**Kick-off: joint module for the 20 kg arm**

Our robot arm team needs a self-contained rotary joint for the base and shoulder of an arm that carries 20 kg. It is one hollow unit with its own motor, reduction, holding brake, position sensing and servo drive. The arm's cables run through its middle. We plan for 1,200 a year.

**Performance**
- Output torque: 178 N·m rated, 433 N·m peak, 841 N·m for a moment in a collision.
- Tilting moment at the output: 580 N·m.
- Output speed: 120°/s (20 rpm), with endless rotation.
- With the power off, it holds at least 350 N·m at the output.
- It knows its output angle within the turn at power-up, in steps of 0.001° or finer.

**Size and mass**
- 142 mm outside diameter, flush with the arm's links.
- At most 155 mm long, without the arm's plugs.
- At most 7.5 kg.
- A clear passage of at least 16 mm for cables.

**Interfaces**
- Next link: 80 mm pilot, 4 mm high; 16 M5 screws on a 100 mm circle; a 4 mm index pin at 36 mm radius.
- Previous link: a 142 mm face, 25 mm behind the pilot's end, with 12 M5 screws on a 132 mm circle.
- Supply: 48 V DC, 610 W at rated torque and speed.
- Power and CAN bus enter at the rear and pass on to the next joint.
- The arm provides two 24 V stop loops. Opening either must remove motor torque and apply the brake.

**Environment and service**
- Dry indoor factory. No washdown.
- Lubricant must stay out of the motor and brake.
- A technician must be able to replace the brake's wearing parts without opening the reduction.

Processes and suppliers are open. Please come back with a layout and a verdict on each target, including any that you miss.

---

### What the motor must give

The output needs 178 N·m at 20 rpm, which is 178 × 2.09 = 373 W. A frameless motor that fits inside 142 mm, 115 mm across with a 25 mm stack, gives 4.3 N·m all day. Direct drive is therefore short by a factor of about 40.

I choose a size 32 strain wave gear with 200 and 202 teeth. Its flexspline stands still and the circular spline drives the output, so the ratio is 202/2 = 101. At 70% efficiency the motor needs 178/(101 × 0.7) = 2.5 N·m at rated load and 6.1 N·m at peak, against about 12 N·m for seconds.

- A ratio of 51 needs 5.0 N·m and overloads the motor.
- A ratio of 121 needs 2,420 rpm. A winding could be ordered for that, but it would draw the same current, and iron and seals would lose more.
- A ratio of 81 would suit the motor, but the 4 N·m brake would then hold only 324 N·m.

At 101 the motor must turn at 2,020 rpm, 1% more than the usual winding's 2,000. I order one for 2,100 rpm, which draws 5% more current.

### Carrying 580 N·m in 22 mm of height

Two deep-groove ball bearings side by side in the same height would have centres about 11 mm apart, and each would see 580/0.011 = 53 kN. One crossed roller bearing with a 114 mm roller circle takes the moment across its diameter instead. It comes with the gear, and its outer ring is the face for the previous link.

The output flange is bolted through the circular spline into the bearing's inner ring by 16 M5 screws. At 9 kN each (to be ordered in class 10.9 or better) and friction of 0.15 they hold 16 × 9,000 × 0.15 × 0.05 = 1,080 N·m, above the 841 N·m. Each head presses on 33 mm², which gives 273 MPa. That is about the yield of 6061, so the flange is 7075-T6.

On the fixed side the previous link's 12 M5 screws pass through the bearing ring and the flexspline's flange into 13.5 mm of thread in the adapter plate. They hold 1,070 N·m by the same sum.

### Keeping the wave generator on centre

The cam sits on a hollow 42CrMo4 shaft between two bearings: a 6807 in the output flange and a 6808 in the adapter plate. Each housing piece is one pilot with 0.01 mm play away from the gear. A bearing behind the motor would spread the supports, but it would hang on the housing and brake carrier, whose two registers each have 0.07 mm play.

The price is that rotor, brake disc and encoder stand out behind the 6808. The rotor's middle is 24 mm beyond that bearing's middle, with a 0.45 mm air gap.

The 6808 takes the wave generator's thrust. The usual formula gives 2 × 841/0.081 × 0.07 × tan 20° = 0.53 kN at the momentary torque. The bearing stands 0.2 mm proud of its seat, so a screwed ring clamps it. A KM8 nut tightened to 60 N·m presses rotor hub and inner ring together with 60/(0.2 × 0.04) = 7,500 N. Friction then carries the motor torque before the key does.

### A cable passage inside a fast shaft

Cables can't lie against a shaft at 2,020 rpm. A separate aluminium tube, fixed to the output, lines it. The tube has an 18 mm bore and a 24 mm outside, and clears the shaft's 26 mm bore by 1 mm all round. A 6704 bearing in the rear cover steadies its far end and slides off with the cover.

### The brake belongs on the motor side

A disc of the same 27.25 mm mean radius at the output would need 350/(2 × 0.35 × 0.02725) = 18 kN of spring force. On the motor shaft, six springs of 35 N give 210 × 0.35 × 2 × 0.02725 = 4.0 N·m, or 404 N·m at the output. The weakness is that the gear lies between brake and load, so a broken gear is not held. While it runs, a guard must keep people out from under the arm; before anyone goes there or opens the brake, a locking pin between the links, sized for the arm's full moment, must carry it.

The magnet body, armature and fixed plate are S235 steel. The body is turned; the other two are laser cut, ground and phosphated. The disc is 7075 with two bonded linings, and slides on a square of the shaft. Three turned spacers set a 0.2 mm gap.

### Two angles read by one board

Each encoder on its own board would add about 5 mm for ring, gap, chip and board. I put both magnetic rings in one plane instead: 65 × 50 mm on the shaft and 44 × 30 mm on the tube. One board reads both across 0.5 mm, and a shim under each hub sets that gap. The output's 19 bits give 360/524,288 = 0.0007°.

### Drive, leads and heat

The drive board hangs under the rear cover. A thermal pad, 1.2 mm thick and squeezed to 1.0, passes the bridge's heat into the cover. Two power sockets and two bus sockets face out through one window, and the I/O, stop and battery sockets through another.

Base and shoulder in a row draw 2 × 610/48 = 25.4 A. An XT30 socket carries 15 A, so the power sockets are XT60, good for 30 A. Their like pins lie 8.7 mm apart, to be joined by 70 µm copper, 6 mm wide, on both faces of the board. Each joint of 0.18 mΩ loses 0.16 W at 30 A.

One stop loop blocks the gate and brake signals. The other cuts the gate drivers' supply and the brake's high-side switch. Phase and thermistor leads rise through a window in the brake carrier. Their slack lets the cover stand open while they are plugged in. The brake's two leads lie in a channel in the rim.

### Making 1,200 a year

Housing, cover, adapter plate, output flange, carriers, hubs and tube are turned and milled from aluminium. A casting would still need every register, seat and thread machined, so I save the tooling. Nearly every feature is therefore a step on one axis or a hole along it. The shaft is turned, hardened and ground on its bearing seats and seal tracks. Gear, motor, bearings, seals, brake coil and linings are bought.

### Building it and opening it again

1. The adapter plate takes seal, front bearing and retainer, then the shaft, rotor and nut.
2. The gear and output flange follow, so the shaft stands in both bearings before the stator arrives.
3. The housing comes down over two 5 mm guide pins. They catch it 4.5 mm before the stator reaches the magnets, which would otherwise pull it sideways.
4. Brake, tube, encoders and cover go on last.

For brake service, with the arm pinned, the cover, encoder board, encoder hubs and encoder carrier come off, then the fixed plate and disc. The gear stays closed.

### Verdict on each target

- **Rated and peak torque:** within the motor's figures by calculation, 2.5 of 4.3 N·m and an estimated 6.1 of 12 N·m. The gear is at its 178 N·m rating, with nothing to spare, and its maker must confirm 433 N·m; the heat at rated torque and the peak are to be tested.
- **841 N·m momentary:** at the gear's limit, with no margin there. The screwed joints hold 1,070 N·m or more if friction reaches 0.15; to be tested.
- **Tilting moment 580 N·m:** met for the moment alone, at the bearing's rating and with no margin; axial and radial load on top of it must be worked out from the arm's loads, then tested.
- **120°/s:** met by calculation at 48 V, 2,100/101 × 6 = 125°/s. That leaves room for a sag of 3.8%; a deeper one misses the target. How far does the supply sag? Peak torque takes 27 × 1.05 = 28.4 A through the motor plug, which is good for 15 A all day and 30 A only at peak; how warm it gets is to be tested. Nothing in the module limits its turns, but cables led through the bore do. Does the buyer want a slip ring for them?
- **Payload 20 kg:** rated torque holds it at 178/196 = 0.9 m, before the arm's own weight. The arm's layout must respect that.
- **610 W:** to be tested. The gear takes 373/0.7 = 533 W, which leaves 77 W for motor and drive losses.
- **Holding 350 N·m:** met by calculation at 404 N·m; lining friction to be tested.
- **Angle steps:** met, 0.0007°. The angle is known at power-up, as the ring's 32 and 31 pole pairs coincide only once a turn. Accuracy is to be tested.
- **Diameter and length:** met, 142 mm and 143.5 of 155 mm over the power sockets.
- **Mass:** met by estimate, 6.7 of 7.5 kg; to be weighed.
- **Cable passage:** met, 18 mm for the 16 asked.
- **Link interfaces:** met as drawn: 80 mm pilot, 4 mm high, 16 M5 on 100 mm and a 4 mm pin hole at 36 mm; 142 mm face, 25 mm back, 12 M5 on 132 mm.
- **Bus passed on:** one socket in and one out are drawn at the rear; the tracks between them are still to be laid out.
- **Power passed on:** met by calculation for base and shoulder in a row, 2 × 12.7 = 25.4 A through 30 A sockets. That leaves 4.6 A, about 220 W, for a sagging supply and for the joints beyond. If those draw more, they need their own feed. What will they draw? Base and shoulder both at peak torque and full speed would take 2 × 433 × 2.09/(0.7 × 48) = 54 A before motor losses, against the sockets' 60 A peak, so the arm's control must limit them.
- **Stop loops:** to be tested. I claim no safety level. The circuit must be proved to what robot arms are held to, commonly performance level d, category 3, of ISO 13849-1.
- **Lubricant:** two lip seals and two O-rings close the gear, besides the output bearing's own seal; leakage to be tested.
- **Dry indoor use:** met. The connector windows have no gasket, so there is no IP rating.
- **Brake service:** access is met with the gear closed, but the work must wait for the locking pin. The arm's cables first come out of the bore. Both encoder hubs are unscrewed on the way, so the joint must be calibrated again afterwards.
- **1,200 a year:** the processes suit it; not costed.

The weakest point is heat. At rated torque and speed 610 − 373 = 237 W stays in the module. Its own skin, 0.064 m² at about 10 W/m²K, sheds 0.64 W/K and would warm by 370 K, so continuous running there is missed unless the links carry nearly all of it away. That path must be worked out from the buyer's layout, then tested. The drive must stop the arm and apply the brake before the skin can burn a hand, by a sensor where it gets hottest; long runs may need pauses.

Three needs are still missed, and the model that follows has nothing for them: the guard, the locking pin and the heat stop. The guard must follow the arm's reach, and the pin's size and place must come from the links and the arm's full moment, so both need the buyer's layout. The heat test must show where the heat stop's sensor sits and at what temperature it acts. Release waits for these three, for the sums on heat and bearing load, and for the stop circuit's proof.

design.py (build123d, millimetres) builds the pieces and their assembly, and ends with product, the parts list, where each made piece names the folder of its shop programs. Its other words: bodies: what moves as one, the first standing still; joins: how the copies of a body hold; joints: a tree, each at 0 in the pose drawn; after: joints that move first; stops: copies that meet at the end of a range; couples: gears, screws, belts and cables; springs: their two ends; cables: drawn only; order: each copy with the way it comes from, and how far; show: about six seconds of the product at work; stands: false if it is held, hung or bolted down; mounted: what a wall, door or bench holds; part_of: the larger machine; yearly: how many are made in a year; spec: the ratings, loads, sizes and flows of such a product; drives: what moves each axis; tools: tool points with their payload; unit: two parts of one bought reducer or screw; tolerances: datums, sizes and fits that matter, by piece. Part 1 of 3:

FILE: design.py
"""Hollow-shaft robot joint module, 142 mm frame: strain wave gear, frameless motor, spring brake, two encoders and servo drive."""
import math

from build123d import *


# ---------------------------------------------------------------- outside
FRAME_D = 142
BORE = 18  # clear way for the arm's cables
TURN = 45  # the line through the two connector windows, from +x; all other angles count from it
Z_RING, Z_HAT, Z_ADAPTER, Z_HOUSING, Z_RIM, Z_REAR = 25, 47, 50, 63.5, 124, 134  # heights above the output pilot's face
Z_COVER = 118  # hairline joint of cover and housing
GROOVE = 1.2  # chamfers of the groove between housing and adapter plate, and of the raised face
PLAY, WIDE_PLAY = 0.04, 0.07  # off the diameter of each pilot, and of the wide ones
CLOSE_PLAY, FINE_PLAY = 0.01, 0.02  # off the pilots that centre the wave generator and the rotor, and off those of the encoder hubs
CLEAR = {3: 3.4, 4: 4.5, 5: 5.5}  # clearance holes
PITCH = {3: 0.5, 4: 0.7, 5: 0.8}
DOWEL_D, DOWEL_L, DOWEL_IN, DOWEL_HOLE = 3, 8, 5, 3.2  # ISO 2338 clocking pins
DOWEL_SEAT_D, DOWEL_DEPTH, DOWEL_ROOM = DOWEL_D - 0.02, DOWEL_IN + 0.5, DOWEL_L - DOWEL_IN + 0.5
GUIDE_D, GUIDE_L, GUIDE_IN, GUIDE_HOLE = 5, 40, 10, 5.2  # two ISO 2338 pins take the housing 4.5 before its stator meets the magnets
GUIDE_SEAT_D, GUIDE_DEPTH, GUIDE_ROOM = GUIDE_D - 0.02, GUIDE_IN + 0.5, GUIDE_L - GUIDE_IN + 0.5
CORD, SEAL_GROOVE_W, SEAL_GROOVE_T = 1.5, 2, 1.15  # O-ring cord and its face groove

# ---------------------------------------------------------------- output
PILOT_D, Z_FACE, FLANGE_D, Z_SPLINE = 80, 4, 112, 12
OUTPUT_PCD, OUTPUT_N = 100, 16  # M5 threads for the next link, and as many screws into the gear between them
FLANGE_SINK_D, FLANGE_SINK = 9, 5.4
SPLINE_PILOT_D, FLANGE_ORING = 86, 88
INDEX_HOLE, INDEX_D, INDEX_DEPTH = (36, 0), 4, 6  # radius, angle: for the next link's pin; the output encoder's zero is set to it
NOSE_SEAL, Z_NOSE_SEAL = (30, 40, 4), 3.2  # shaft, bore, width; the height is that of its air side
NOSE_BOSS_D, Z_NOSE_BOSS, NOSE_WEB_BORE, NOSE_WEB_T = 52, 16.5, 36, 1
TUBE_D, TUBE_HEAD_D, TUBE_HEAD_T, Z_TUBE_HEAD, TUBE_PCD, Z_TUBE_END, TUBE_END_ROOM = 24, 64, 2.6, 3, 54, 122, 1
SINK_D = 6.8  # countersink for ISO 10642 M3

# ---------------------------------------------------------------- gear unit, size 32 hat type
TEETH, RING_TEETH = 200, 202
RATIO = RING_TEETH / (RING_TEETH - TEETH)
FLEX_BORE, FLEX_WALL, TOOTH_H, Z_TEETH, Z_INNER = 80, 0.5, 0.5, 14, 26
SPLINE_D, HAT_PILOT_D = 110, 118
ROLLER_PCD, ROLLER_D, ROLLER_N, Z_ROLLERS, RING_SEAL_D, RING_SEAL_W = 114, 7, 44, 38, 121, 5
MOUNT_PCD, MOUNT_N = 132, 12  # M5 holes for the link before, and as many M4 tie screws between them
TIE_SINK_D, TIE_SINK = 7.6, 7
CAM_D, CAM_OVAL, CAM_W, CAM_BORE, CAM_PCD, CAM_N, CAM_SINK, Z_CAM = 60, 0.4, 13, 37, 47, 6, 7.5, 14.5
CAM_RECESS_D, CAM_RECESS_T, CAM_LIGHT_D = 55, 3.5, 7
CAM_PIN, CAM_PIN_D, CAM_PIN_L, CAM_PIN_WALL, CAM_PIN_SLOT, CAM_PIN_HOLE = (CAM_PCD / 2, 180 / CAM_N), 3, 10, 0.6, 0.36, 3.5  # ISO 8752; it lines up the cam's screw holes

# ---------------------------------------------------------------- motor shaft and its bearings
# The wave generator runs between the nose bearing, in the output flange, and the front bearing; rotor, brake and encoder stand out behind them.
FRONT_BEARING, NOSE_BEARING, TUBE_BEARING = (40, 52, 7), (35, 47, 7), (20, 27, 4)  # 6808, 6807, 6704
GRIP, CUP_GRIP = 0.01, 0.02  # on the diameter of each bearing's seat on the shaft, and of the tube bearing's in the cover
MAIN_SEAL, Z_MAIN_SEAL = (45, 62, 8), 43.3  # DIN 3760; the height is that of its air side
Z_NOSE, Z_CAM_SEAT, Z_FRONT_BEARING, Z_SHAFT_END = 3.8, Z_CAM + CAM_W, 46.9, 113
CAM_FLANGE_D, CAM_FLANGE_T, SHAFT_BORE, SHAFT_END_BORE = 56, 6, 26, 27
SQUARE_D, DISC_AF, Z_SQUARE, Z_MOTOR_SHIM = 34, 31, 101, 108.7
SQUARE_AF = DISC_AF - 0.1
KEY_W, KEY_L, KEY_SHAFT, KEY_HUB, Z_KEY = 4, 12, 2.5, 1.8, 62  # DIN 6885 A
NUT_PITCH, NUT_D, NUT_FACE_D, NUT_T, NUT_SLOT, Z_NUT = 1.5, 58, 50, 9, (6, 2.5), 72  # DIN 981 KM8, M40 x 1.5
NUT_RELIEF_D, NUT_RELIEF_W, Z_NUT_RELIEF = 37.7, 3, Z_NUT - 2.5
WAVE_OD, WAVE_ID, WAVE_T, WAVE_H, WAVE_FREE = 46.6, 39.2, 0.6, 1.8, 3.5  # drawn at its fitted height
Z_WAVE_SEAT = Z_NOSE_SEAL + NOSE_SEAL[2] + NOSE_WEB_T
Z_NOSE_BEARING = Z_WAVE_SEAT + WAVE_H
Z_ROTOR_HUB = Z_FRONT_BEARING + FRONT_BEARING[2]
ADAPTER_HUB_D, Z_ADAPTER_HUB, HOUSING_PILOT_D, SHOULDER_D = 72, 35, 122, 49
RETAINER_D, RETAINER_T, RETAINER_PCD = 71, 2, 62
NIP = 0.2  # the front bearing stands proud of its seat, so that the retainer clamps it against the wave generator's thrust
Z_FLOOR = Z_ROTOR_HUB - NIP

# ---------------------------------------------------------------- frameless motor 115 x 25
STATOR_D, STACK, STATOR_BORE, AIR_GAP, ROTOR_BORE, SLOTS, POLES, Z_STATOR = 115, 25, 87, 0.45, 72, 24, 28, 62
END_TURN, TOOTH_W, COIL_W, COIL_R, SLOT_R, ROTOR_OVER = 6.5, 5.5, 11.5, (45.3, 53), (45, 53.7), 0.5
WINDING_BOARD_T = 1.6
Z_WINDING_BOARD = Z_STATOR + STACK + END_TURN
HOUSING_BORE, Z_CARRIER = 130, 96.5
GUIDE_ANGLES = (7.5, 202.5)  # not opposite, so that the housing goes on one way

# ---------------------------------------------------------------- brake
CARRIER_T, CARRIER_PCD, CARRIER_N, CARRIER_DOWEL, DISH_T = 6, 122.5, 6, (61.25, 30), 3
BRAKE_D, BRAKE_BORE, BRAKE_H, Z_BRAKE = 80, 38, 11, 92
COIL_ID, COIL_OD, COIL_DEPTH, COIL_H = 46, 63, 8, 7.6
BRAKE_PCD, PLATE_ANGLE, BODY_ANGLE, BRAKE_DOWEL = 70, 45, 105, (35.5, 0)
SPRING_PCD, SPRING_N, SPRING_ANGLE, POCKET_D, POCKET_DEPTH = 71, 6, 75, 5.3, 8.5
SPRING_D, SPRING_WIRE, SPRING_COILS, SPRING_FREE = 5, 0.8, 5, 11.8  # 35 N each, for 4 N m with two linings of friction 0.35
BRAKE_GAP, PLATE_T, PLATE_D, PLATE_BORE, DISC_T, DISC_D = 0.2, 2.8, 79.5, 46, 3, 63
LINING_BORE, LINING_T, LINING_PILOT_H, LINING_PILOT_BORE = 46, 0.8, 0.3, 43  # the linings are ground to the disc's thickness once they are bonded
DISC_HUB_D, DISC_CORNER_D, DISC_CORNER, DISC_LEAD = 36.5, SQUARE_D + 0.3, 3, 0.5
Z_DISC_HUB, Z_DISC_HUB_TOP = 102, 107.7  # the hub is 3.6 on its square while the springs are still free
SPACER_D, SPACER_NOTCH, SPACER_BORE, SPIGOT_D, SPIGOT_L, SPIGOT_DEPTH = 5.5, 6, 3.2, 4.6, 1.3, 1.7
SPIGOT_ROOT = 0.1  # the largest radius at the spigot's root that lets the spacer's shoulder seat on the pole face
Z_ARMATURE = Z_BRAKE + BRAKE_H + BRAKE_GAP
Z_DISC = Z_ARMATURE + PLATE_T
Z_PLATE = Z_DISC + DISC_T
SPRING_L = POCKET_DEPTH + BRAKE_GAP
LEAD_SLOT_W, LEAD_SLOT_T = 4, 2.5
WINDOW_R, WINDOW_W, WINDOW_ANGLE, WINDOW_ARC = 49.5, 11, 22.5, 24  # the motor's leads rise here, with the stator up to 10 degrees off

# ---------------------------------------------------------------- encoders
MOTOR_RING, OUTPUT_RING, RING_T, Z_RINGS = (50, 65), (30, 44), 2, 115  # 64 pole pairs of 1.5 mm poles, and 32 of 2 mm poles
MOTOR_SHIM, OUTPUT_SHIM, SHIM_T = (30, 42), (22, 25), 0.5  # each is picked from 0.1 to 1 thick, and sets its ring's reading gap
MOTOR_SEAT_D, OUTPUT_SEAT_D, HUB_PITCH = 30, 22, 0.75  # each hub is screwed onto a fine thread, over a plain pilot, by two pin holes
SHIM_RELIEF, SHIM_RELIEF_W = 0.3, 0.8  # off the diameter at the foot of each pilot, so that its shim lies flat on the shoulder
MOTOR_RELIEF_D, OUTPUT_RELIEF_D = MOTOR_SEAT_D - SHIM_RELIEF, OUTPUT_SEAT_D - SHIM_RELIEF
Z_MOTOR_THREAD, Z_OUTPUT_THREAD, Z_OUTPUT_SHIM, OUTPUT_NECK_D = 110.5, 113.5, 110.3, 25.5
MOTOR_PIN_PCD, OUTPUT_PIN_PCD, HUB_PIN_D, HUB_PIN_DEPTH, OUTPUT_PIN_DEPTH = 38, 26, 2, 2, 1.8
Z_OUTPUT_HUB, Z_MOTOR_HUB, Z_WEB, Z_POCKET = Z_OUTPUT_SHIM + SHIM_T, Z_MOTOR_SHIM + SHIM_T, Z_PLATE + PLATE_T + 0.5, Z_SHAFT_END + 0.3
SENSOR_W, SENSOR_T, READ_GAP = 5, 0.9, 0.5
SENSORS = ((sum(MOTOR_RING) / 4, 45), (sum(OUTPUT_RING) / 4, 225))  # radius and angle, over the middle of each ring: motor, output
Z_ENCODER_BOARD = Z_RINGS + RING_T + READ_GAP + SENSOR_T
FOOT_D, FOOT_T, FOOT_PCD, FOOT_ANGLE, Z_FOOT = 101, 3, 94, 55, Z_CARRIER + CARRIER_T - 1
SKIRT_D, SKIRT_BORE, ENCODER_PCD, FOOT_NOTCH_W, SKIRT_NOTCH_W, SKIRT_NOTCH_H = 85, 81, 76.4, 32, 6, 3.5
BOARD_T, BOARD_BORE, READER_BORE, BOARD_HOLE, SEAT_BORE = 1.6, 33.5, 31, 3.2, 70
FOOT_DOWEL, READER_DOWEL_ANGLES, READER_DOWEL_HOLE = (FOOT_PCD / 2, 100), (70, 255), 3.1

# ---------------------------------------------------------------- rear cover
RAISED_D, COVER_BORE = 119, 19
COVER_WALL, BOSS_D, NECK_D, NECK_H, FACE_BOSS_D = 2.5, 32, 30, 3, 8
COVER_SPIGOT_L = 6  # it centres the cover 2 before the bearing meets the tube
FACE_PCD, FACE_SCREW_ANGLE, FACE_HOLE_ANGLE = 65, 19.5, 45
FACE_THREAD, FACE_DRILL = 4, 4.8  # blind, so that no screw reaches the drive board
RIM_SCREW_PCD, RIM_SCREW_ANGLE, NOTCH_W, NOTCH_T = 136, 53.5, 7.5, 3.5
RIM_HOLE_PCD, RIM_HOLE_ANGLE, THREAD_SINK = 134, 8.5, 4
PIN_HOLE_D, PIN_HOLE_DEPTH = 1.6, 4
BORE_HOLES = ((11.5, 10), (11.5, 108), (11.5, 228), (14, 290))  # radius, angle
LAMP_HOLES = ((18, 167), (18, 193))
WINDOW_HOLES = ((25.5, 140), (25.5, 202))
POWER_WINDOW = ((-38.4, -7.1), (-20.7, -7.1), (-20.7, 16), (-38.4, 16))
SIGNAL_WINDOW = ((21, -12), (27, -12), (27, -7.8), (32.8, -7.8), (32.8, 3.2), (27, 3.2), (27, 14.5), (21, 14.5))
WINDOW_CORNER = 1.3
CHANNEL_ANGLE, CHANNEL_R, CHANNEL_TOP, CHANNEL_DEPTH = -45, 67, 0.8, 8  # the brake's leads lie open in the rim here
COVER_DOWEL = (RIM_SCREW_PCD / 2, 165)
LAND_R, LAND_W, LAND_ARC, PAD_GAP, PAD_T = 37, 14, 52, 1, 1.2  # heat land over the bridge

# ---------------------------------------------------------------- drive board
DRIVE_D, STANDOFF_D, STANDOFF_H, STANDOFF_HOLE, BOARD_NUT_H = 111.5, 6, 4, 4.4, 3  # each face screw clamps the board between a standoff and a nut
DRIVE_TURN = FACE_SCREW_ANGLE - 45  # the board's own x axis: its four standoffs lie on its diagonals
BRIDGE_ANGLE = DRIVE_TURN - 90
Z_CEILING = Z_REAR - COVER_WALL
Z_DRIVE = Z_CEILING - STANDOFF_H  # its upper face, which carries the outside sockets
PHASE_R, PHASE_PITCH, POWER_PITCH, BATTERY_PITCH = 49.5, 3.5, 7.2, 2
POWER_PIN_HOLE, PHASE_PIN_HOLE, BATTERY_PIN_HOLE = 2.8, 1.9, 0.75


def polar(radius, angle):
    return radius * math.cos(math.radians(angle)), radius * math.sin(math.radians(angle))


def circle_of(pcd, count, start=0):
    return [polar(pcd / 2, start + 360 * k / count) for k in range(count)]


def facing_out(radius, angle):
    return (*polar(radius, angle), angle - 90)


def pins_of(place, count, pitch):
    x, y, angle = place
    return [(x + dx, y + dy) for dx, dy in (polar((k - (count - 1) / 2) * pitch, angle) for k in range(count))]


def on_drive(x, y):
    """From the module's axes to the drive board's."""
    return polar(math.hypot(x, y), math.degrees(math.atan2(y, x)) - DRIVE_TURN)


# Sockets: x, y of the body's middle, and the angle of its row of pins.
POWER_SOCKETS = ((-29.5, -2.4, 0), (-29.5, 6.3, 0))  # XT60: minus at the round end, toward the bore
BUS_SOCKETS = ((-30.3, 13.2, 180), (-23.4, 13.2, 180))
IO_SOCKET, STOP_SOCKET, BATTERY_SOCKET = (23.8, -4, 90), (23.8, 9.2, 90), (29.8, -2.3, 90)
MOTOR_SOCKET = (*polar(PHASE_R, BRIDGE_ANGLE), BRIDGE_ANGLE)
BRAKE_R, THERMISTOR_R, THERMISTOR_ANGLE = 46.5, 52, 157
LINK_R, LINK_ANGLE, READER_R, READER_ANGLE = 50.5, 100, 38, 135  # the two ends of the encoder cable
BRAKE_SOCKET, THERMISTOR_SOCKET = facing_out(BRAKE_R, CHANNEL_ANGLE), facing_out(THERMISTOR_R, THERMISTOR_ANGLE)
LINK_SOCKET, READER_SOCKET = facing_out(LINK_R, LINK_ANGLE), facing_out(READER_R, READER_ANGLE)
SH_DEPTH, SH_H, SOCKET_WALL, SOCKET_FLOOR, PLUG_GRIP, PLUG_TIGHT = 2.9, 4.25, 0.5, 1.2, 2, 0.04  # JST SH, 1 mm pitch
PHASE_SOCKET_H, PHASE_PLUG_H = 7, 6

# Hole patterns
OUTPUT_THREADS, FLANGE_SCREWS = circle_of(OUTPUT_PCD, OUTPUT_N), circle_of(OUTPUT_PCD, OUTPUT_N, 180 / OUTPUT_N)
MOUNT_HOLES, TIE_SCREWS = circle_of(MOUNT_PCD, MOUNT_N), circle_of(MOUNT_PCD, MOUNT_N, 180 / MOUNT_N)
TUBE_SCREWS, CAM_SCREWS, RETAINER_SCREWS = circle_of(TUBE_PCD, 4), circle_of(CAM_PCD, CAM_N), circle_of(RETAINER_PCD, 4, 45)
CARRIER_SCREWS, FOOT_SCREWS, ENCODER_SCREWS = circle_of(CARRIER_PCD, CARRIER_N), circle_of(FOOT_PCD, 4, FOOT_ANGLE), circle_of(ENCODER_PCD, 4)
PLATE_SCREWS, BODY_SCREWS, SPRINGS = circle_of(BRAKE_PCD, 3, PLATE_ANGLE), circle_of(BRAKE_PCD, 3, BODY_ANGLE), circle_of(SPRING_PCD, SPRING_N, SPRING_ANGLE)
FACE_SCREWS, FACE_HOLES = circle_of(FACE_PCD, 4, FACE_SCREW_ANGLE), circle_of(FACE_PCD, 4, FACE_HOLE_ANGLE)
FACE_BOSS_ANGLES = [FACE_HOLE_ANGLE + 90 * k for k in (-1, 0, 1)]  # the fourth thread ends in the heat land
GUIDES, READER_DOWELS = [polar(MOUNT_PCD / 2, angle) for angle in GUIDE_ANGLES], [polar(ENCODER_PCD / 2, angle) for angle in READER_DOWEL_ANGLES]
MOTOR_PINS, OUTPUT_PINS = circle_of(MOTOR_PIN_PCD, 2), circle_of(OUTPUT_PIN_PCD, 2)
RIM_SCREWS, RIM_HOLES = circle_of(RIM_SCREW_PCD, 4, RIM_SCREW_ANGLE), circle_of(RIM_HOLE_PCD, 4, RIM_HOLE_ANGLE)
TUBE_THREAD, TIE_THREAD, CARRIER_THREAD, RIM_THREAD, RETAINER_THREAD = 6.5, 10, 7.5, 6.5, 7  # depths of the blind threads

# The way of the brake's leads: the radii between which each slot runs
BRAKE_LEAD_ANGLE = CHANNEL_ANGLE - 105
COIL_SLOT, SKIRT_SLOT = (COIL_OD / 2 - 3, BRAKE_D / 2 + 1), (SKIRT_BORE / 2 - 4, FOOT_D / 2 + 2)
HOUSING_CHANNEL, COVER_CHANNEL = (HOUSING_BORE / 2 - 4, CHANNEL_R), (RAISED_D / 2 - COVER_WALL - 3, CHANNEL_R)


def section(origin, *corners):
    """Half section of a round piece as (radius, z) about its own origin, from (diameter, height in the module, chamfer) anticlockwise."""
    points, out = [Vector(c[0] / 2, c[1] - origin) for c in corners], []
    for k, corner in enumerate(corners):
        here = points[k]
        if len(corner) > 2:
            out += [here + (points[j] - here).normalized() * corner[2] for j in (k - 1, (k + 1) % len(points))]
        else:
            out.append(here)
    return [(round(p.X, 4), round(p.Y, 4)) for p in out]


def profile(points):
    with BuildSketch(Plane.XZ) as sketch:
        Polygon(*points, align=None)
    return sketch.sketch


def annulus(outer, inner, z=0):
    with BuildSketch(Plane.XY.offset(z)) as sketch:
        Circle(outer / 2)
        Circle(inner / 2, mode=Mode.SUBTRACT)
    return sketch.sketch


def radial_slot(r0, r1, width, z, *angles):
    with BuildSketch(Plane.XY.offset(z)) as sketch:
        for angle in angles:
            with Locations(polar((r0 + r1) / 2, angle)):
                SlotCenterToCenter(r1 - r0, width, rotation=angle)
    return sketch.sketch


def arc_slot(radius, width, angle, arc, z=0):
    with BuildSketch(Plane.XY.offset(z)) as sketch:
        with BuildLine(mode=Mode.PRIVATE) as middle:
            CenterArc((0, 0), radius, angle - arc / 2, arc)
        SlotArc(middle.wire(), width)
    return sketch.sketch


def holes(places, z, d, depth=None, up=False):
    """Holes into the face at z, downward unless up; right through without a depth."""
    with Locations(*[Location((x, y, z), (180 * up, 0, 0)) for x, y in places]):
        Cylinder(d / 2, depth or FRAME_D, align=(Align.CENTER, Align.CENTER, Align.MAX), mode=Mode.SUBTRACT)


def drilled_depth(m, thread):
    return thread + 2 * PITCH[m]


def blind_threads(places, z, m, depth, up=False):
    holes(places, z, m, depth, up)
    holes(places, z, m - PITCH[m], drilled_depth(m, depth), up)


def countersinks(places, z, d, up=False):
    with Locations(*[Location((x, y, z), (180 * up, 0, 0)) for x, y in places]):
        Cone(0, d / 2, d / 2, align=(Align.CENTER, Align.CENTER, Align.MAX), mode=Mode.SUBTRACT)


def oring_groove(bore):
    """Outer and inner diameter of the face groove for an O-ring of that bore."""
    return bore + CORD + SEAL_GROOVE_W, bore + CORD - SEAL_GROOVE_W


# ================================================================ made pieces
Z_SPLINE_PILOT, Z_NOSE_WEB = Z_SPLINE + 1.5, Z_WAVE_SEAT - NOSE_WEB_T
FLANGE = section(0, (TUBE_HEAD_D, 0, 0.5), (PILOT_D - PLAY / 2, 0, 0.5), (PILOT_D - PLAY / 2, Z_FACE), (FLANGE_D, Z_FACE, 0.5), (FLANGE_D, Z_SPLINE, 0.3),
                 (SPLINE_PILOT_D - CLOSE_PLAY, Z_SPLINE), (SPLINE_PILOT_D - CLOSE_PLAY, Z_SPLINE_PILOT, 0.3), (NOSE_BOSS_D, Z_SPLINE_PILOT), (NOSE_BOSS_D, Z_NOSE_BOSS, 0.3),
                 (NOSE_BEARING[1], Z_NOSE_BOSS, 0.6), (NOSE_BEARING[1], Z_WAVE_SEAT), (NOSE_WEB_BORE, Z_WAVE_SEAT), (NOSE_WEB_BORE, Z_NOSE_WEB), (NOSE_SEAL[1], Z_NOSE_WEB),
                 (NOSE_SEAL[1], Z_TUBE_HEAD, 0.5), (TUBE_HEAD_D, Z_TUBE_HEAD))


def make_output_flange():
    with BuildPart() as flange:
        revolve(profile(FLANGE), Axis.Z)
        holes(OUTPUT_THREADS, Z_SPLINE, 5)
        holes(FLANGE_SCREWS, Z_SPLINE, CLEAR[5])
        holes(FLANGE_SCREWS, Z_FACE, FLANGE_SINK_D, FLANGE_SINK, up=True)
        blind_threads(TUBE_SCREWS, Z_TUBE_HEAD, 3, TUBE_THREAD, up=True)
        holes([polar(*INDEX_HOLE)], 0, INDEX_D, INDEX_DEPTH, up=True)
        extrude(annulus(*oring_groove(FLANGE_ORING), Z_SPLINE), -SEAL_GROOVE_T, mode=Mode.SUBTRACT)
    return flange.part


Z_TUBE_BEARING, TUBE_SEAT_D = Z_TUBE_END - TUBE_BEARING[2], TUBE_BEARING[0] - FINE_PLAY  # the bearing stays in the cover, and slides off the tube
Z_TUBE_SHOULDER = Z_TUBE_BEARING - 0.7  # it stands proud of the encoder hub, and stops the bearing by its inner ring alone when the cover is warm
TUBE = section(Z_TUBE_HEAD, (BORE, Z_TUBE_HEAD - TUBE_HEAD_T, 1), (TUBE_HEAD_D - PLAY, Z_TUBE_HEAD - TUBE_HEAD_T, 0.3), (TUBE_HEAD_D - PLAY, Z_TUBE_HEAD, 0.4), (TUBE_D, Z_TUBE_HEAD),
               (TUBE_D, Z_OUTPUT_SHIM), (OUTPUT_SEAT_D - FINE_PLAY, Z_OUTPUT_SHIM), (OUTPUT_SEAT_D - FINE_PLAY, Z_TUBE_SHOULDER, 0.5), (TUBE_SEAT_D, Z_TUBE_SHOULDER), (TUBE_SEAT_D, Z_TUBE_END, 0.4),
               (BORE, Z_TUBE_END, 0.3))


def make_output_tube():
    with BuildPart() as tube:
        revolve(profile(TUBE), Axis.Z)
        extrude(annulus(TUBE_D, OUTPUT_RELIEF_D, Z_OUTPUT_SHIM - Z_TUBE_HEAD), SHIM_RELIEF_W, mode=Mode.SUBTRACT)
        holes(TUBE_SCREWS, 0, CLEAR[3])
        countersinks(TUBE_SCREWS, -TUBE_HEAD_T, SINK_D, up=True)
    return tube.part


Z_TRACK = Z_CAM_SEAT + CAM_FLANGE_T
FRONT_SEAT_D, NOSE_SEAT_D = FRONT_BEARING[0] + GRIP, NOSE_BEARING[0] + GRIP
CAM_SEAT_D, HUB_SEAT_D, NUT_SEAT_D = CAM_BORE - CLOSE_PLAY, FRONT_BEARING[0] - CLOSE_PLAY, FRONT_BEARING[0] - PLAY
Z_NOSE_SEAT, Z_NOSE_SHOULDER, Z_NUT_SEAT_END = Z_NOSE_BEARING - 0.5, Z_NOSE_BEARING + NOSE_BEARING[2], Z_NUT + NUT_T + 1.5
SHAFT = section(Z_CAM_SEAT, (SHAFT_BORE, Z_NOSE, 0.3), (NOSE_SEAL[0] - 1.2, Z_NOSE), (NOSE_SEAL[0], Z_NOSE + 1.4), (NOSE_SEAL[0], Z_NOSE_SEAT), (NOSE_SEAT_D, Z_NOSE_SEAT, 0.5),
                (NOSE_SEAT_D, Z_NOSE_SHOULDER), (CAM_SEAT_D, Z_NOSE_SHOULDER, 0.3), (CAM_SEAT_D, Z_CAM_SEAT), (CAM_FLANGE_D, Z_CAM_SEAT, 0.5), (CAM_FLANGE_D, Z_TRACK, 0.5),
                (MAIN_SEAL[0], Z_TRACK), (MAIN_SEAL[0], Z_FRONT_BEARING - 2), (MAIN_SEAL[0] - 1.5, Z_FRONT_BEARING), (FRONT_SEAT_D, Z_FRONT_BEARING), (FRONT_SEAT_D, Z_ROTOR_HUB - 0.5),
                (HUB_SEAT_D, Z_ROTOR_HUB), (HUB_SEAT_D, Z_NUT_RELIEF + 1), (NUT_SEAT_D, Z_NUT_RELIEF + 2), (NUT_SEAT_D, Z_NUT_SEAT_END, 1), (SQUARE_D, Z_NUT_SEAT_END),
                (SQUARE_D, Z_MOTOR_SHIM, 0.6), (MOTOR_SEAT_D - FINE_PLAY, Z_MOTOR_SHIM), (MOTOR_SEAT_D - FINE_PLAY, Z_SHAFT_END, 0.5), (SHAFT_END_BORE, Z_SHAFT_END, 0.2),
                (SHAFT_END_BORE, Z_OUTPUT_SHIM - 1), (SHAFT_BORE, Z_OUTPUT_SHIM - 1.5))
RELIEF_D, RELIEF_W = 42.6, 2  # run-out for the tap and the grinding wheel
KEY_FLOOR = FRONT_BEARING[0] / 2 - KEY_SHAFT


def make_motor_shaft():
    with BuildPart() as shaft:
        revolve(profile(SHAFT), Axis.Z)
        extrude(annulus(CAM_FLANGE_D, NUT_RELIEF_D, Z_NUT_RELIEF - Z_CAM_SEAT), NUT_RELIEF_W, mode=Mode.SUBTRACT)
        extrude(annulus(CAM_FLANGE_D, RELIEF_D, CAM_FLANGE_T), RELIEF_W, mode=Mode.SUBTRACT)
        extrude(annulus(SQUARE_D, MOTOR_RELIEF_D, Z_MOTOR_SHIM - Z_CAM_SEAT), SHIM_RELIEF_W, mode=Mode.SUBTRACT)
        holes(CAM_SCREWS, 0, 4, CAM_FLANGE_T, up=True)
        holes([polar(*CAM_PIN)], 0, CAM_PIN_D, CAM_FLANGE_T, up=True)
        with BuildSketch(Plane.XY.offset(Z_SQUARE - Z_CAM_SEAT)):  # the square that drives the friction disc
            Circle(SQUARE_D)
            Rectangle(SQUARE_AF, SQUARE_AF, mode=Mode.SUBTRACT)
        extrude(amount=Z_MOTOR_SHIM - Z_SQUARE, mode=Mode.SUBTRACT)
        with BuildSketch(Plane.YZ.offset(KEY_FLOOR)):
            with Locations((0, Z_KEY - Z_CAM_SEAT)):
                SlotOverall(KEY_L, KEY_W, rotation=90)
        extrude(amount=KEY_W, mode=Mode.SUBTRACT)
    return shaft.part


Z_ROTOR, ROTOR_L = Z_STATOR - ROTOR_OVER, STACK + 2 * ROTOR_OVER
ROTOR_HUB = section(Z_ROTOR_HUB, (FRONT_BEARING[0], Z_ROTOR_HUB, 0.3), (46.5, Z_ROTOR_HUB, 0.3), (46.5, Z_ROTOR - 1.5), (ROTOR_BORE + 4, Z_ROTOR - 1.5, 0.3), (ROTOR_BORE + 4, Z_ROTOR),
                    (ROTOR_BORE - PLAY, Z_ROTOR), (ROTOR_BORE - PLAY, Z_ROTOR + ROTOR_L, 0.6), (ROTOR_BORE - 5, Z_ROTOR + ROTOR_L, 0.3), (ROTOR_BORE - 5, Z_NUT), (FRONT_BEARING[0], Z_NUT, 0.3))
KEY_ROOF = FRONT_BEARING[0] / 2 + KEY_HUB


def make_rotor_hub():
    with BuildPart() as hub:
        revolve(profile(ROTOR_HUB), Axis.Z)
        Box(KEY_ROOF, KEY_W, Z_NUT - Z_ROTOR_HUB, align=(Align.MIN, Align.CENTER, Align.MIN), mode=Mode.SUBTRACT)
    return hub.part


HAT_ORING, HAT_PILOT_H = 120, 1.6
ADAPTER = section(Z_ADAPTER, (MAIN_SEAL[1], Z_ADAPTER_HUB, 0.6), (ADAPTER_HUB_D, Z_ADAPTER_HUB, 0.5), (ADAPTER_HUB_D, Z_ADAPTER - HAT_PILOT_H),
                  (HAT_PILOT_D - CLOSE_PLAY, Z_ADAPTER - HAT_PILOT_H, 0.3), (HAT_PILOT_D - CLOSE_PLAY, Z_ADAPTER), (FRAME_D, Z_ADAPTER, 0.4), (FRAME_D, Z_HOUSING, GROOVE),
                  (HOUSING_PILOT_D, Z_HOUSING, 0.5), (HOUSING_PILOT_D, Z_FLOOR), (FRONT_BEARING[1], Z_FLOOR, 0.4), (FRONT_BEARING[1], Z_FRONT_BEARING),
                  (SHOULDER_D, Z_FRONT_BEARING), (SHOULDER_D, Z_MAIN_SEAL), (MAIN_SEAL[1], Z_MAIN_SEAL))


def make_adapter_plate():
    top = Z_HOUSING - Z_ADAPTER
    with BuildPart() as plate:
        revolve(profile(ADAPTER), Axis.Z)
        holes(MOUNT_HOLES, top, 5)
        holes(TIE_SCREWS, top, CLEAR[4])
        holes(GUIDES, top, GUIDE_SEAT_D, GUIDE_DEPTH)
        blind_threads(RETAINER_SCREWS, Z_FLOOR - Z_ADAPTER, 3, RETAINER_THREAD)
        extrude(annulus(*oring_groove(HAT_ORING)), SEAL_GROOVE_T, mode=Mode.SUBTRACT)
    return plate.part


def make_bearing_retainer():
    with BuildPart() as retainer:
        extrude(annulus(RETAINER_D, SHOULDER_D), RETAINER_T)
        holes(RETAINER_SCREWS, RETAINER_T, CLEAR[3])
    return retainer.part


STATOR_SEAT_D, STATOR_LIP_D, Z_SPIGOT = STATOR_D + 0.05, STATOR_D - 4, 60  # 0.05 for the adhesive, which is cured hot, so that the housing grips as it cools
HOUSING = section(Z_HOUSING, (STATOR_LIP_D, Z_SPIGOT, 0.3), (HOUSING_PILOT_D - WIDE_PLAY, Z_SPIGOT, 0.5), (HOUSING_PILOT_D - WIDE_PLAY, Z_HOUSING), (FRAME_D, Z_HOUSING, GROOVE), (FRAME_D, Z_COVER),
                  (HOUSING_BORE, Z_COVER, 0.4), (HOUSING_BORE, Z_CARRIER), (STATOR_SEAT_D, Z_CARRIER, 0.4), (STATOR_SEAT_D, Z_STATOR), (STATOR_LIP_D, Z_STATOR))


def make_housing():
    top, ledge = Z_COVER - Z_HOUSING, Z_CARRIER - Z_HOUSING
    with BuildPart() as housing:
        revolve(profile(HOUSING), Axis.Z)
        blind_threads(TIE_SCREWS, 0, 4, TIE_THREAD, up=True)
        blind_threads(CARRIER_SCREWS, ledge, 4, CARRIER_THREAD)
        blind_threads(RIM_SCREWS, top, 3, RIM_THREAD)
        holes(GUIDES, 0, GUIDE_HOLE, GUIDE_ROOM, up=True)
        for place, z in ((CARRIER_DOWEL, ledge), (COVER_DOWEL, top)):
            holes([polar(*place)], z, DOWEL_SEAT_D, DOWEL_DEPTH)
        extrude(radial_slot(*HOUSING_CHANNEL, LEAD_SLOT_W, top, CHANNEL_ANGLE), -CHANNEL_DEPTH, mode=Mode.SUBTRACT)
    return housing.part


Z_DISH = Z_BRAKE - DISH_T
CARRIER = section(Z_CARRIER, (BRAKE_BORE, Z_DISH, 0.3), (BRAKE_D + 6, Z_DISH, 0.5), (BRAKE_D + 6, Z_CARRIER), (HOUSING_BORE - WIDE_PLAY, Z_CARRIER, 0.5),
                  (HOUSING_BORE - WIDE_PLAY, Z_CARRIER + CARRIER_T, 0.3), (FOOT_D, Z_CARRIER + CARRIER_T, 0.3), (FOOT_D, Z_FOOT), (BRAKE_D, Z_FOOT, 0.5), (BRAKE_D, Z_BRAKE), (BRAKE_BORE, Z_BRAKE))


def make_brake_carrier():
    with BuildPart() as carrier:
        revolve(profile(CARRIER), Axis.Z)
        holes(CARRIER_SCREWS, CARRIER_T, CLEAR[4])
        holes([polar(*CARRIER_DOWEL), polar(*BRAKE_DOWEL)], CARRIER_T, DOWEL_HOLE)
        holes([polar(*FOOT_DOWEL)], CARRIER_T, DOWEL_SEAT_D)
        holes(FOOT_SCREWS, CARRIER_T, 3)
        holes(BODY_SCREWS, CARRIER_T, CLEAR[3])
        countersinks(BODY_SCREWS, Z_DISH - Z_CARRIER, SINK_D, up=True)
        extrude(arc_slot(WINDOW_R, WINDOW_W, WINDOW_ANGLE, WINDOW_ARC), CARRIER_T, mode=Mode.SUBTRACT)
    return carrier.part


BRAKE_BODY = section(0, (BRAKE_BORE, 0, 0.3), (BRAKE_D - WIDE_PLAY, 0, 0.5), (BRAKE_D - WIDE_PLAY, BRAKE_H, 0.3), (BRAKE_BORE, BRAKE_H, 0.3))


def make_brake_body():
    with BuildPart() as body:
        revolve(profile(BRAKE_BODY), Axis.Z)
        extrude(annulus(COIL_OD, COIL_ID, BRAKE_H), -COIL_DEPTH, mode=Mode.SUBTRACT)
        holes(SPRINGS, BRAKE_H, POCKET_D, POCKET_DEPTH)
        holes(PLATE_SCREWS + BODY_SCREWS, BRAKE_H, 3)
        holes(PLATE_SCREWS, BRAKE_H, SPIGOT_D, SPIGOT_DEPTH)
        holes([polar(*BRAKE_DOWEL)], BRAKE_H, DOWEL_SEAT_D)
        extrude(radial_slot(*COIL_SLOT, LEAD_SLOT_W, BRAKE_H, BRAKE_LEAD_ANGLE), -LEAD_SLOT_T, mode=Mode.SUBTRACT)
    return body.part


def make_brake_armature():
    with BuildPart() as armature:
        extrude(annulus(PLATE_D, BRAKE_BORE), PLATE_T)
        extrude(radial_slot(BRAKE_PCD / 2, BRAKE_D / 2 + 3, SPACER_NOTCH, 0, *range(PLATE_ANGLE, 360, 120)), PLATE_T, mode=Mode.SUBTRACT)  # the spacers take its torque
    return armature.part


def make_brake_plate():
    with BuildPart() as plate:
        extrude(annulus(PLATE_D, PLATE_BORE), PLATE_T)
        holes(PLATE_SCREWS, PLATE_T, CLEAR[3])
        countersinks(PLATE_SCREWS, PLATE_T, SINK_D)
    return plate.part


DISC_PILOT_D = LINING_BORE - 0.1
Z_DISC_WEB, Z_DISC_BACK = Z_DISC + LINING_T, Z_PLATE - LINING_T
DISC = section(Z_DISC_HUB, (DISC_AF - 1, Z_DISC_HUB), (DISC_HUB_D, Z_DISC_HUB, 0.2), (DISC_HUB_D, Z_DISC_WEB - LINING_PILOT_H), (DISC_PILOT_D, Z_DISC_WEB - LINING_PILOT_H),
               (DISC_PILOT_D, Z_DISC_WEB), (DISC_D, Z_DISC_WEB), (DISC_D, Z_DISC_BACK), (DISC_PILOT_D, Z_DISC_BACK), (DISC_PILOT_D, Z_DISC_BACK + LINING_PILOT_H),
               (LINING_PILOT_BORE, Z_DISC_BACK + LINING_PILOT_H), (LINING_PILOT_BORE, Z_DISC_HUB_TOP), (DISC_AF - 1, Z_DISC_HUB_TOP))


def disc_square():
    with BuildSketch() as square:
        Rectangle(DISC_AF, DISC_AF)
        Circle(DISC_CORNER_D / 2, mode=Mode.INTERSECT)
        fillet(square.vertices(), DISC_CORNER)
    return square.sketch


def make_friction_disc():
    """The carrier of the two linings."""
    with BuildPart() as disc:
        revolve(profile(DISC), Axis.Z)
        extrude(disc_square(), Z_DISC_HUB_TOP - Z_DISC_HUB, mode=Mode.SUBTRACT)
        chamfer(disc.faces().sort_by(Axis.Z)[0].inner_wires()[0].edges(), DISC_LEAD)
    return disc.part


SPACER_L = BRAKE_GAP + PLATE_T + DISC_T
SPACER = section(0, (SPACER_BORE, -SPIGOT_L), (SPIGOT_D - 0.1, -SPIGOT_L, 0.3), (SPIGOT_D - 0.1, 0), (SPACER_D, 0), (SPACER_D, SPACER_L, 0.3), (SPACER_BORE, SPACER_L))


def make_brake_spacer():
    with BuildPart() as spacer:
        revolve(profile(SPACER), Axis.Z)
    return spacer.part


def make_brake_spring():
    with BuildPart() as spring:
        extrude(annulus(SPRING_D, SPRING_D - 2 * SPRING_WIRE), SPRING_L)
    return spring.part


Z_RING_PILOT = Z_RINGS + RING_T - 0.4
MOTOR_HUB = section(Z_MOTOR_HUB, (MOTOR_SEAT_D, Z_MOTOR_HUB, 0.3), (PLATE_BORE - 2, Z_MOTOR_HUB, 0.3), (PLATE_BORE - 2, Z_WEB), (MOTOR_RING[1], Z_WEB, 0.3), (MOTOR_RING[1], Z_RINGS),
                    (MOTOR_RING[0] - PLAY, Z_RINGS), (MOTOR_RING[0] - PLAY, Z_RING_PILOT, 0.3), (OUTPUT_RING[1] + 2, Z_RING_PILOT), (OUTPUT_RING[1] + 2, Z_POCKET), (MOTOR_SEAT_D, Z_POCKET))
Z_OUTPUT_WEB = Z_POCKET + 0.6
OUTPUT_HUB = section(Z_OUTPUT_HUB, (OUTPUT_SEAT_D, Z_OUTPUT_HUB, 0.3), (OUTPUT_NECK_D, Z_OUTPUT_HUB, 0.2), (OUTPUT_NECK_D, Z_OUTPUT_WEB), (OUTPUT_RING[1], Z_OUTPUT_WEB, 0.2),
                     (OUTPUT_RING[1], Z_RINGS), (OUTPUT_RING[0] - PLAY, Z_RINGS), (OUTPUT_RING[0] - PLAY, Z_RING_PILOT, 0.3), (OUTPUT_SEAT_D, Z_RING_PILOT))


def make_motor_encoder_hub():
    with BuildPart() as hub:
        revolve(profile(MOTOR_HUB), Axis.Z)
        holes(MOTOR_PINS, Z_POCKET - Z_MOTOR_HUB, HUB_PIN_D, HUB_PIN_DEPTH)
    return hub.part


def make_output_encoder_hub():
    with BuildPart() as hub:
        revolve(profile(OUTPUT_HUB), Axis.Z)
        holes(OUTPUT_PINS, Z_RING_PILOT - Z_OUTPUT_HUB, HUB_PIN_D, OUTPUT_PIN_DEPTH)
    return hub.part


# Its web runs close round the motor encoder's hub, and keeps the lining's dust from the rings.
ENCODER_CARRIER = section(Z_FOOT, (SKIRT_BORE, Z_FOOT, 0.3), (FOOT_D - WIDE_PLAY, Z_FOOT, 0.3), (FOOT_D - WIDE_PLAY, Z_FOOT + FOOT_T, 0.3), (SKIRT_D, Z_FOOT + FOOT_T), (SKIRT_D, Z_ENCODER_BOARD, 0.3),
                          (SEAT_BORE, Z_ENCODER_BOARD, 0.3), (SEAT_BORE, Z_WEB + 1.5), (MOTOR_RING[1] + 1, Z_WEB + 1.5), (MOTOR_RING[1] + 1, Z_WEB), (SKIRT_BORE, Z_WEB))
FOOT_NOTCH_R, FOOT_NOTCH_CORNER = SKIRT_D / 2 + 1, 3.5


def make_encoder_carrier():
    with BuildPart() as carrier:
        revolve(profile(ENCODER_CARRIER), Axis.Z)
        holes(FOOT_SCREWS, FOOT_T, CLEAR[3])
        holes([polar(*FOOT_DOWEL)], FOOT_T, DOWEL_HOLE)
        holes(ENCODER_SCREWS, Z_ENCODER_BOARD - Z_FOOT, 3)
        holes(READER_DOWELS, Z_ENCODER_BOARD - Z_FOOT, DOWEL_SEAT_D)
        with BuildSketch():  # way for the motor's leads
            with Locations(polar(FOOT_NOTCH_R + FOOT_NOTCH_W / 2, WINDOW_ANGLE)):
                RectangleRounded(FOOT_NOTCH_W, FOOT_NOTCH_W, FOOT_NOTCH_CORNER, rotation=WINDOW_ANGLE)
        extrude(amount=FOOT_T, mode=Mode.SUBTRACT)
        extrude(radial_slot(*SKIRT_SLOT, SKIRT_NOTCH_W, 0, BRAKE_LEAD_ANGLE), SKIRT_NOTCH_H, mode=Mode.SUBTRACT)
    return carrier.part


Z_COVER_SPIGOT, ROOM_D, CUP_D = Z_COVER - COVER_SPIGOT_L, RAISED_D - 2 * COVER_WALL, TUBE_BEARING[1] - CUP_GRIP
COVER = section(Z_COVER, (HOUSING_BORE - 4, Z_COVER_SPIGOT), (HOUSING_BORE - WIDE_PLAY, Z_COVER_SPIGOT, 1), (HOUSING_BORE - WIDE_PLAY, Z_COVER), (FRAME_D, Z_COVER), (FRAME_D, Z_RIM, 0.4),
                (RAISED_D, Z_RIM), (RAISED_D, Z_REAR, GROOVE), (COVER_BORE, Z_REAR, 0.4), (COVER_BORE, Z_TUBE_END + TUBE_END_ROOM), (TUBE_BEARING[1] - 2, Z_TUBE_END + TUBE_END_ROOM),
                (TUBE_BEARING[1] - 2, Z_TUBE_END), (CUP_D, Z_TUBE_END), (CUP_D, Z_COVER, 0.4), (HOUSING_BORE - 4, Z_COVER))
Z_LAND = Z_DRIVE + PAD_GAP


def make_rear_cover():
    rim, top = Z_RIM - Z_COVER, Z_REAR - Z_COVER
    with BuildPart() as cover:
        revolve(profile(COVER), Axis.Z)
        extrude(annulus(ROOM_D, BOSS_D), Z_CEILING - Z_COVER, mode=Mode.SUBTRACT)
        extrude(annulus(BOSS_D, NECK_D), NECK_H, mode=Mode.SUBTRACT)
        extrude(arc_slot(LAND_R, LAND_W, BRIDGE_ANGLE, LAND_ARC, Z_LAND - Z_COVER), Z_CEILING - Z_LAND)
        with Locations(*[(*polar(FACE_PCD / 2, angle), Z_LAND - Z_COVER) for angle in FACE_BOSS_ANGLES]):
            Cylinder(FACE_BOSS_D / 2, Z_CEILING - Z_LAND, align=(Align.CENTER, Align.CENTER, Align.MIN))
        with BuildSketch(Plane.XY.offset(top)) as windows:
            Polygon(*POWER_WINDOW, align=None)
            Polygon(*SIGNAL_WINDOW, align=None)
            fillet(windows.vertices(), WINDOW_CORNER)
        extrude(amount=-COVER_WALL, mode=Mode.SUBTRACT)
        extrude(radial_slot(RIM_SCREW_PCD / 2, FRAME_D / 2 + 4, NOTCH_W, rim, *[RIM_SCREW_ANGLE + 90 * k for k in range(4)]), -NOTCH_T, mode=Mode.SUBTRACT)
        extrude(radial_slot(*COVER_CHANNEL, LEAD_SLOT_W, rim + CHANNEL_TOP, CHANNEL_ANGLE), -top, mode=Mode.SUBTRACT)
        holes(RIM_SCREWS, rim, CLEAR[3], rim)
        holes(RIM_HOLES, rim, 3, rim)
        countersinks(RIM_HOLES, rim, THREAD_SINK)
        holes(FACE_SCREWS, top, CLEAR[3], COVER_WALL)
        holes(FACE_HOLES, top, 3, FACE_THREAD)
        holes(FACE_HOLES, top, 3 - PITCH[3], FACE_DRILL)
        countersinks(FACE_HOLES, top, THREAD_SINK)
        holes([polar(*place) for place in LAMP_HOLES + WINDOW_HOLES], top, PIN_HOLE_D, COVER_WALL)
        holes([polar(*place) for place in BORE_HOLES], top, PIN_HOLE_D, PIN_HOLE_DEPTH)
        holes([polar(*COVER_DOWEL)], 0, DOWEL_HOLE, DOWEL_ROOM, up=True)
    return cover.part


def make_drive_board():
    """Its parts stand on +z, which looks toward the motor."""
    leads = ((STANDOFF_HOLE, FACE_SCREWS), (POWER_PIN_HOLE, [p for place in POWER_SOCKETS for p in pins_of(place, 2, POWER_PITCH)]),
             (PHASE_PIN_HOLE, pins_of(MOTOR_SOCKET, 3, PHASE_PITCH)), (BATTERY_PIN_HOLE, pins_of(BATTERY_SOCKET, 3, BATTERY_PITCH)))
    with BuildPart() as board:
        extrude(annulus(DRIVE_D, BOARD_BORE), BOARD_T)
        for d, places in leads:
            holes([(x, -y) for x, y in (on_drive(*p) for p in places)], BOARD_T, d)
    return board.part


def make_encoder_board():
    with BuildPart() as board:
        extrude(annulus(SKIRT_D, READER_BORE), BOARD_T)
        holes(ENCODER_SCREWS, BOARD_T, BOARD_HOLE)
        holes([(x, -y) for x, y in READER_DOWELS], BOARD_T, READER_DOWEL_HOLE)
    return board.part


# ================================================================ bought: gear unit
def teeth(count, root, tip):
    """Corners of a row of teeth. The two rows are drawn as they stand at the cam's short axis, just out of mesh"""
    return [polar(d / 2, 360 * (k + f) / count) for k in range(count) for f, d in ((0, root), (0.3, root), (0.5, tip), (0.8, tip))]


FLEX_D = FLEX_BORE + 2 * FLEX_WALL
FLEX_TIP_D = FLEX_D + 0.2 + 2 * TOOTH_H
TRACK = ROLLER_D / math.sqrt(2)  # depth of the rollers' V
RING_GAP, LIP_SQUEEZE = 0.5, 0.5


def make_flexspline():
    skin = Z_HAT + 0.2
    with BuildPart() as flexspline:
        revolve(profile(section(Z_HAT, (FLEX_BORE, Z_TEETH), (FLEX_D, Z_TEETH), (FLEX_D, skin, 0.8), (HAT_PILOT_D, skin), (HAT_PILOT_D, Z_HAT), (FRAME_D, Z_HAT, 0.3), (FRAME_D, Z_ADAPTER, 0.3),
                                (HAT_PILOT_D, Z_ADAPTER, 0.3), (HAT_PILOT_D, skin + FLEX_WALL), (FLEX_BORE, skin + FLEX_WALL, 1.1))), Axis.Z)
        holes(MOUNT_HOLES, Z_ADAPTER - Z_HAT, CLEAR[5])
        holes(TIE_SCREWS, Z_ADAPTER - Z_HAT, CLEAR[4])
        with BuildSketch(Plane.XY.offset(Z_TEETH - Z_HAT)):
            Polygon(*teeth(TEETH, FLEX_TIP_D - 2 * TOOTH_H, FLEX_TIP_D), align=None)
            Circle(FLEX_BORE / 2, mode=Mode.SUBTRACT)
        extrude(amount=Z_INNER - Z_TEETH)
    return flexspline.part

def make_circular_spline():
    width = Z_INNER - Z_SPLINE
    with BuildPart() as spline:
        revolve(profile(section(Z_SPLINE, (SPLINE_PILOT_D, Z_SPLINE, 0.3), (SPLINE_D, Z_SPLINE, 0.4), (SPLINE_D, Z_INNER, 0.4), (FLEX_BORE, Z_INNER), (FLEX_BORE, Z_TEETH), (SPLINE_PILOT_D, Z_TEETH))), Axis.Z)
        holes(FLANGE_SCREWS, width, CLEAR[5])
        with BuildSketch():
            Polygon(*teeth(RING_TEETH, FLEX_TIP_D + 0.3 + 2 * TOOTH_H, FLEX_TIP_D + 0.2), align=None)
        extrude(amount=width, mode=Mode.SUBTRACT)
    return spline.part


def make_wave_generator_cam():
    with BuildPart() as cam:
        with BuildSketch():
            Ellipse(CAM_D / 2, CAM_D / 2 - 2 * CAM_OVAL)
            Circle(CAM_BORE / 2, mode=Mode.SUBTRACT)
        extrude(amount=CAM_W)
        holes([(0, 0)], 0, CAM_RECESS_D, CAM_RECESS_T, up=True)
        chamfer(cam.edges().filter_by(GeomType.CIRCLE).group_by(SortBy.RADIUS)[0], 0.5)
        holes(CAM_SCREWS, CAM_W, CLEAR[4])
        holes(CAM_SCREWS, 0, TIE_SINK_D, CAM_SINK, up=True)
        for k, place in enumerate(circle_of(CAM_PCD, CAM_N, CAM_PIN[1])):  # the pin's hole and its twin for balance, and four to lighten it
            holes([place], CAM_W, CAM_LIGHT_D if k % (CAM_N // 2) else CAM_PIN_HOLE)
    return cam.part


def make_wave_generator_bearing():
    race, balls = 1.8, 23
    with BuildPart() as bearing:
        with BuildSketch():
            for major, mode in ((FLEX_BORE / 2 - 0.03, Mode.ADD), (FLEX_BORE / 2 - race, Mode.SUBTRACT), (CAM_D / 2 + race, Mode.ADD), (CAM_D / 2, Mode.SUBTRACT)):
                Ellipse(major, major - 2 * CAM_OVAL, mode=mode)
        extrude(amount=CAM_W)
        middle = (FLEX_BORE + CAM_D) / 4
        for k in range(balls):
            turn = 360 * (k + 0.3) / balls
            with Locations(Location((polar(middle, turn)[0], polar(middle - 2 * CAM_OVAL, turn)[1], CAM_W / 2), (0, 0, turn + 90))):
                Sphere(3.6)
    return bearing.part


def make_output_bearing_outer_ring():
    bore = ROLLER_PCD + RING_GAP
    with BuildPart() as ring:
        revolve(profile(section(Z_RING, (RING_SEAL_D, Z_RING), (FRAME_D, Z_RING, 0.5), (FRAME_D, Z_HAT, 0.4), (bore, Z_HAT), (bore, Z_ROLLERS + TRACK - RING_GAP / 2), (ROLLER_PCD + 2 * TRACK, Z_ROLLERS),
                                (bore, Z_ROLLERS - TRACK + RING_GAP / 2), (bore, Z_RING + RING_SEAL_W), (RING_SEAL_D, Z_RING + RING_SEAL_W))), Axis.Z)
        holes(MOUNT_HOLES, 0, CLEAR[5], up=True)
        holes(TIE_SCREWS, 0, CLEAR[4], up=True)
        holes(TIE_SCREWS, 0, TIE_SINK_D, TIE_SINK, up=True)
    return ring.part


INNER_THREAD = 9.5


def make_output_bearing_inner_ring():
    rim = ROLLER_PCD - RING_GAP
    with BuildPart() as ring:
        revolve(profile(section(Z_INNER, (SPLINE_PILOT_D, Z_INNER, 0.4), (rim, Z_INNER, 0.4), (rim, Z_ROLLERS - TRACK + RING_GAP / 2), (ROLLER_PCD - 2 * TRACK, Z_ROLLERS),
                                (rim, Z_ROLLERS + TRACK - RING_GAP / 2), (rim, Z_HAT - 1), (SPLINE_PILOT_D, Z_HAT - 1, 3))), Axis.Z)
        holes(FLANGE_SCREWS, 0, 5, INNER_THREAD, up=True)
    return ring.part


def make_output_bearing_rollers():
    with BuildPart() as rollers:
        extrude(annulus(ROLLER_PCD + 1.5, ROLLER_PCD - 1.5, -0.75), 1.5)  # the spacers between them
        for start, lean in ((0, 45), (360 / ROLLER_N, -45)):
            with PolarLocations(ROLLER_PCD / 2, ROLLER_N // 2, start):
                Cylinder(ROLLER_D / 2 - 0.02, ROLLER_D - 0.5, rotation=(0, lean, 0))
    return rollers.part


def make_lip_seal(shaft, bore, width):
    """Air side on z = 0."""
    r, room = shaft / 2, (bore - shaft) / 2
    case = [(0.93, 0), (1, 0.1), (1, 0.9), (0.93, 1), (0.76, 1), (0.72, 0.95), (0.72, 0.28)]
    lip = [(0.35, 0.28), (0.3, 0.42), (0.38, 0.56), (0.42, 0.8), (0.36, 0.95), (0.26, 0.95), (0, 0.72), (0.22, 0.28), (0.24, 0)]
    with BuildPart() as seal:
        revolve(profile([(r + a * room, b * width) for a, b in case + lip]), Axis.Z)
    return seal.part


# ================================================================ bought: motor
def make_stator():
    with BuildPart() as stack:
        revolve(profile(section(0, (STATOR_BORE, 0), (STATOR_D, 0, 0.3), (STATOR_D, STACK, 0.3), (STATOR_BORE, STACK))), Axis.Z)
        with BuildSketch():
            Circle(SLOT_R[1])
            Circle(SLOT_R[0], mode=Mode.SUBTRACT)
            with PolarLocations(sum(SLOT_R) / 2, SLOTS):
                Rectangle(SLOT_R[1] - SLOT_R[0] + 2, TOOTH_W, mode=Mode.SUBTRACT)
            with PolarLocations(SLOT_R[0] - 0.5, SLOTS, 180 / SLOTS):
                Rectangle(3, 1.6)
        extrude(amount=STACK, mode=Mode.SUBTRACT)
    return stack.part


def make_windings():
    with BuildPart() as coil:
        with BuildSketch(Plane.YZ.offset(COIL_R[0])):
            with Locations((0, STACK / 2)):
                RectangleRounded(COIL_W, STACK + 2 * END_TURN, 4)
                Rectangle(TOOTH_W, STACK, mode=Mode.SUBTRACT)
        extrude(amount=COIL_R[1] - COIL_R[0])
    with BuildPart() as windings:
        with PolarLocations(0, SLOTS):
            add(coil.part)
    return windings.part


def make_winding_board():
    with BuildPart() as board:
        extrude(annulus(2 * SLOT_R[1] + 2, 2 * SLOT_R[0] - 1), WINDING_BOARD_T)
    return board.part


def make_thermistor():
    with BuildPart() as bead:
        Cylinder(0.9, 5, rotation=(0, 90, 0))
    return bead.part


def make_rotor():
    outer = STATOR_BORE - 2 * AIR_GAP
    with BuildPart() as rotor:
        extrude(annulus(outer, ROTOR_BORE), ROTOR_L)
        chamfer(rotor.edges().filter_by(GeomType.CIRCLE).group_by(SortBy.RADIUS)[0], 0.4)
        with PolarLocations(outer / 2, POLES):
            Box(7, 0.8, 2 * ROTOR_L, mode=Mode.SUBTRACT)  # between the magnets
    return rotor.part


# ================================================================ bought: standard parts
def make_bearing_ring(size, outer):
    bore, d, width = size
    wall, ball = 0.28 * (d - bore), 0.275 * (d - bore)
    corners = ((d - wall, 0), (d, 0, 0.3), (d, width, 0.3), (d - wall, width)) if outer else ((bore, 0, 0.3), (bore + wall, 0), (bore + wall, width), (bore, width, 0.3))
    with BuildPart() as ring:
        revolve(profile(section(0, *corners)), Axis.Z)
        with Locations((0, 0, width / 2)):
            Torus((bore + d) / 4, ball / 2 + 0.02, mode=Mode.SUBTRACT)
    return ring.part
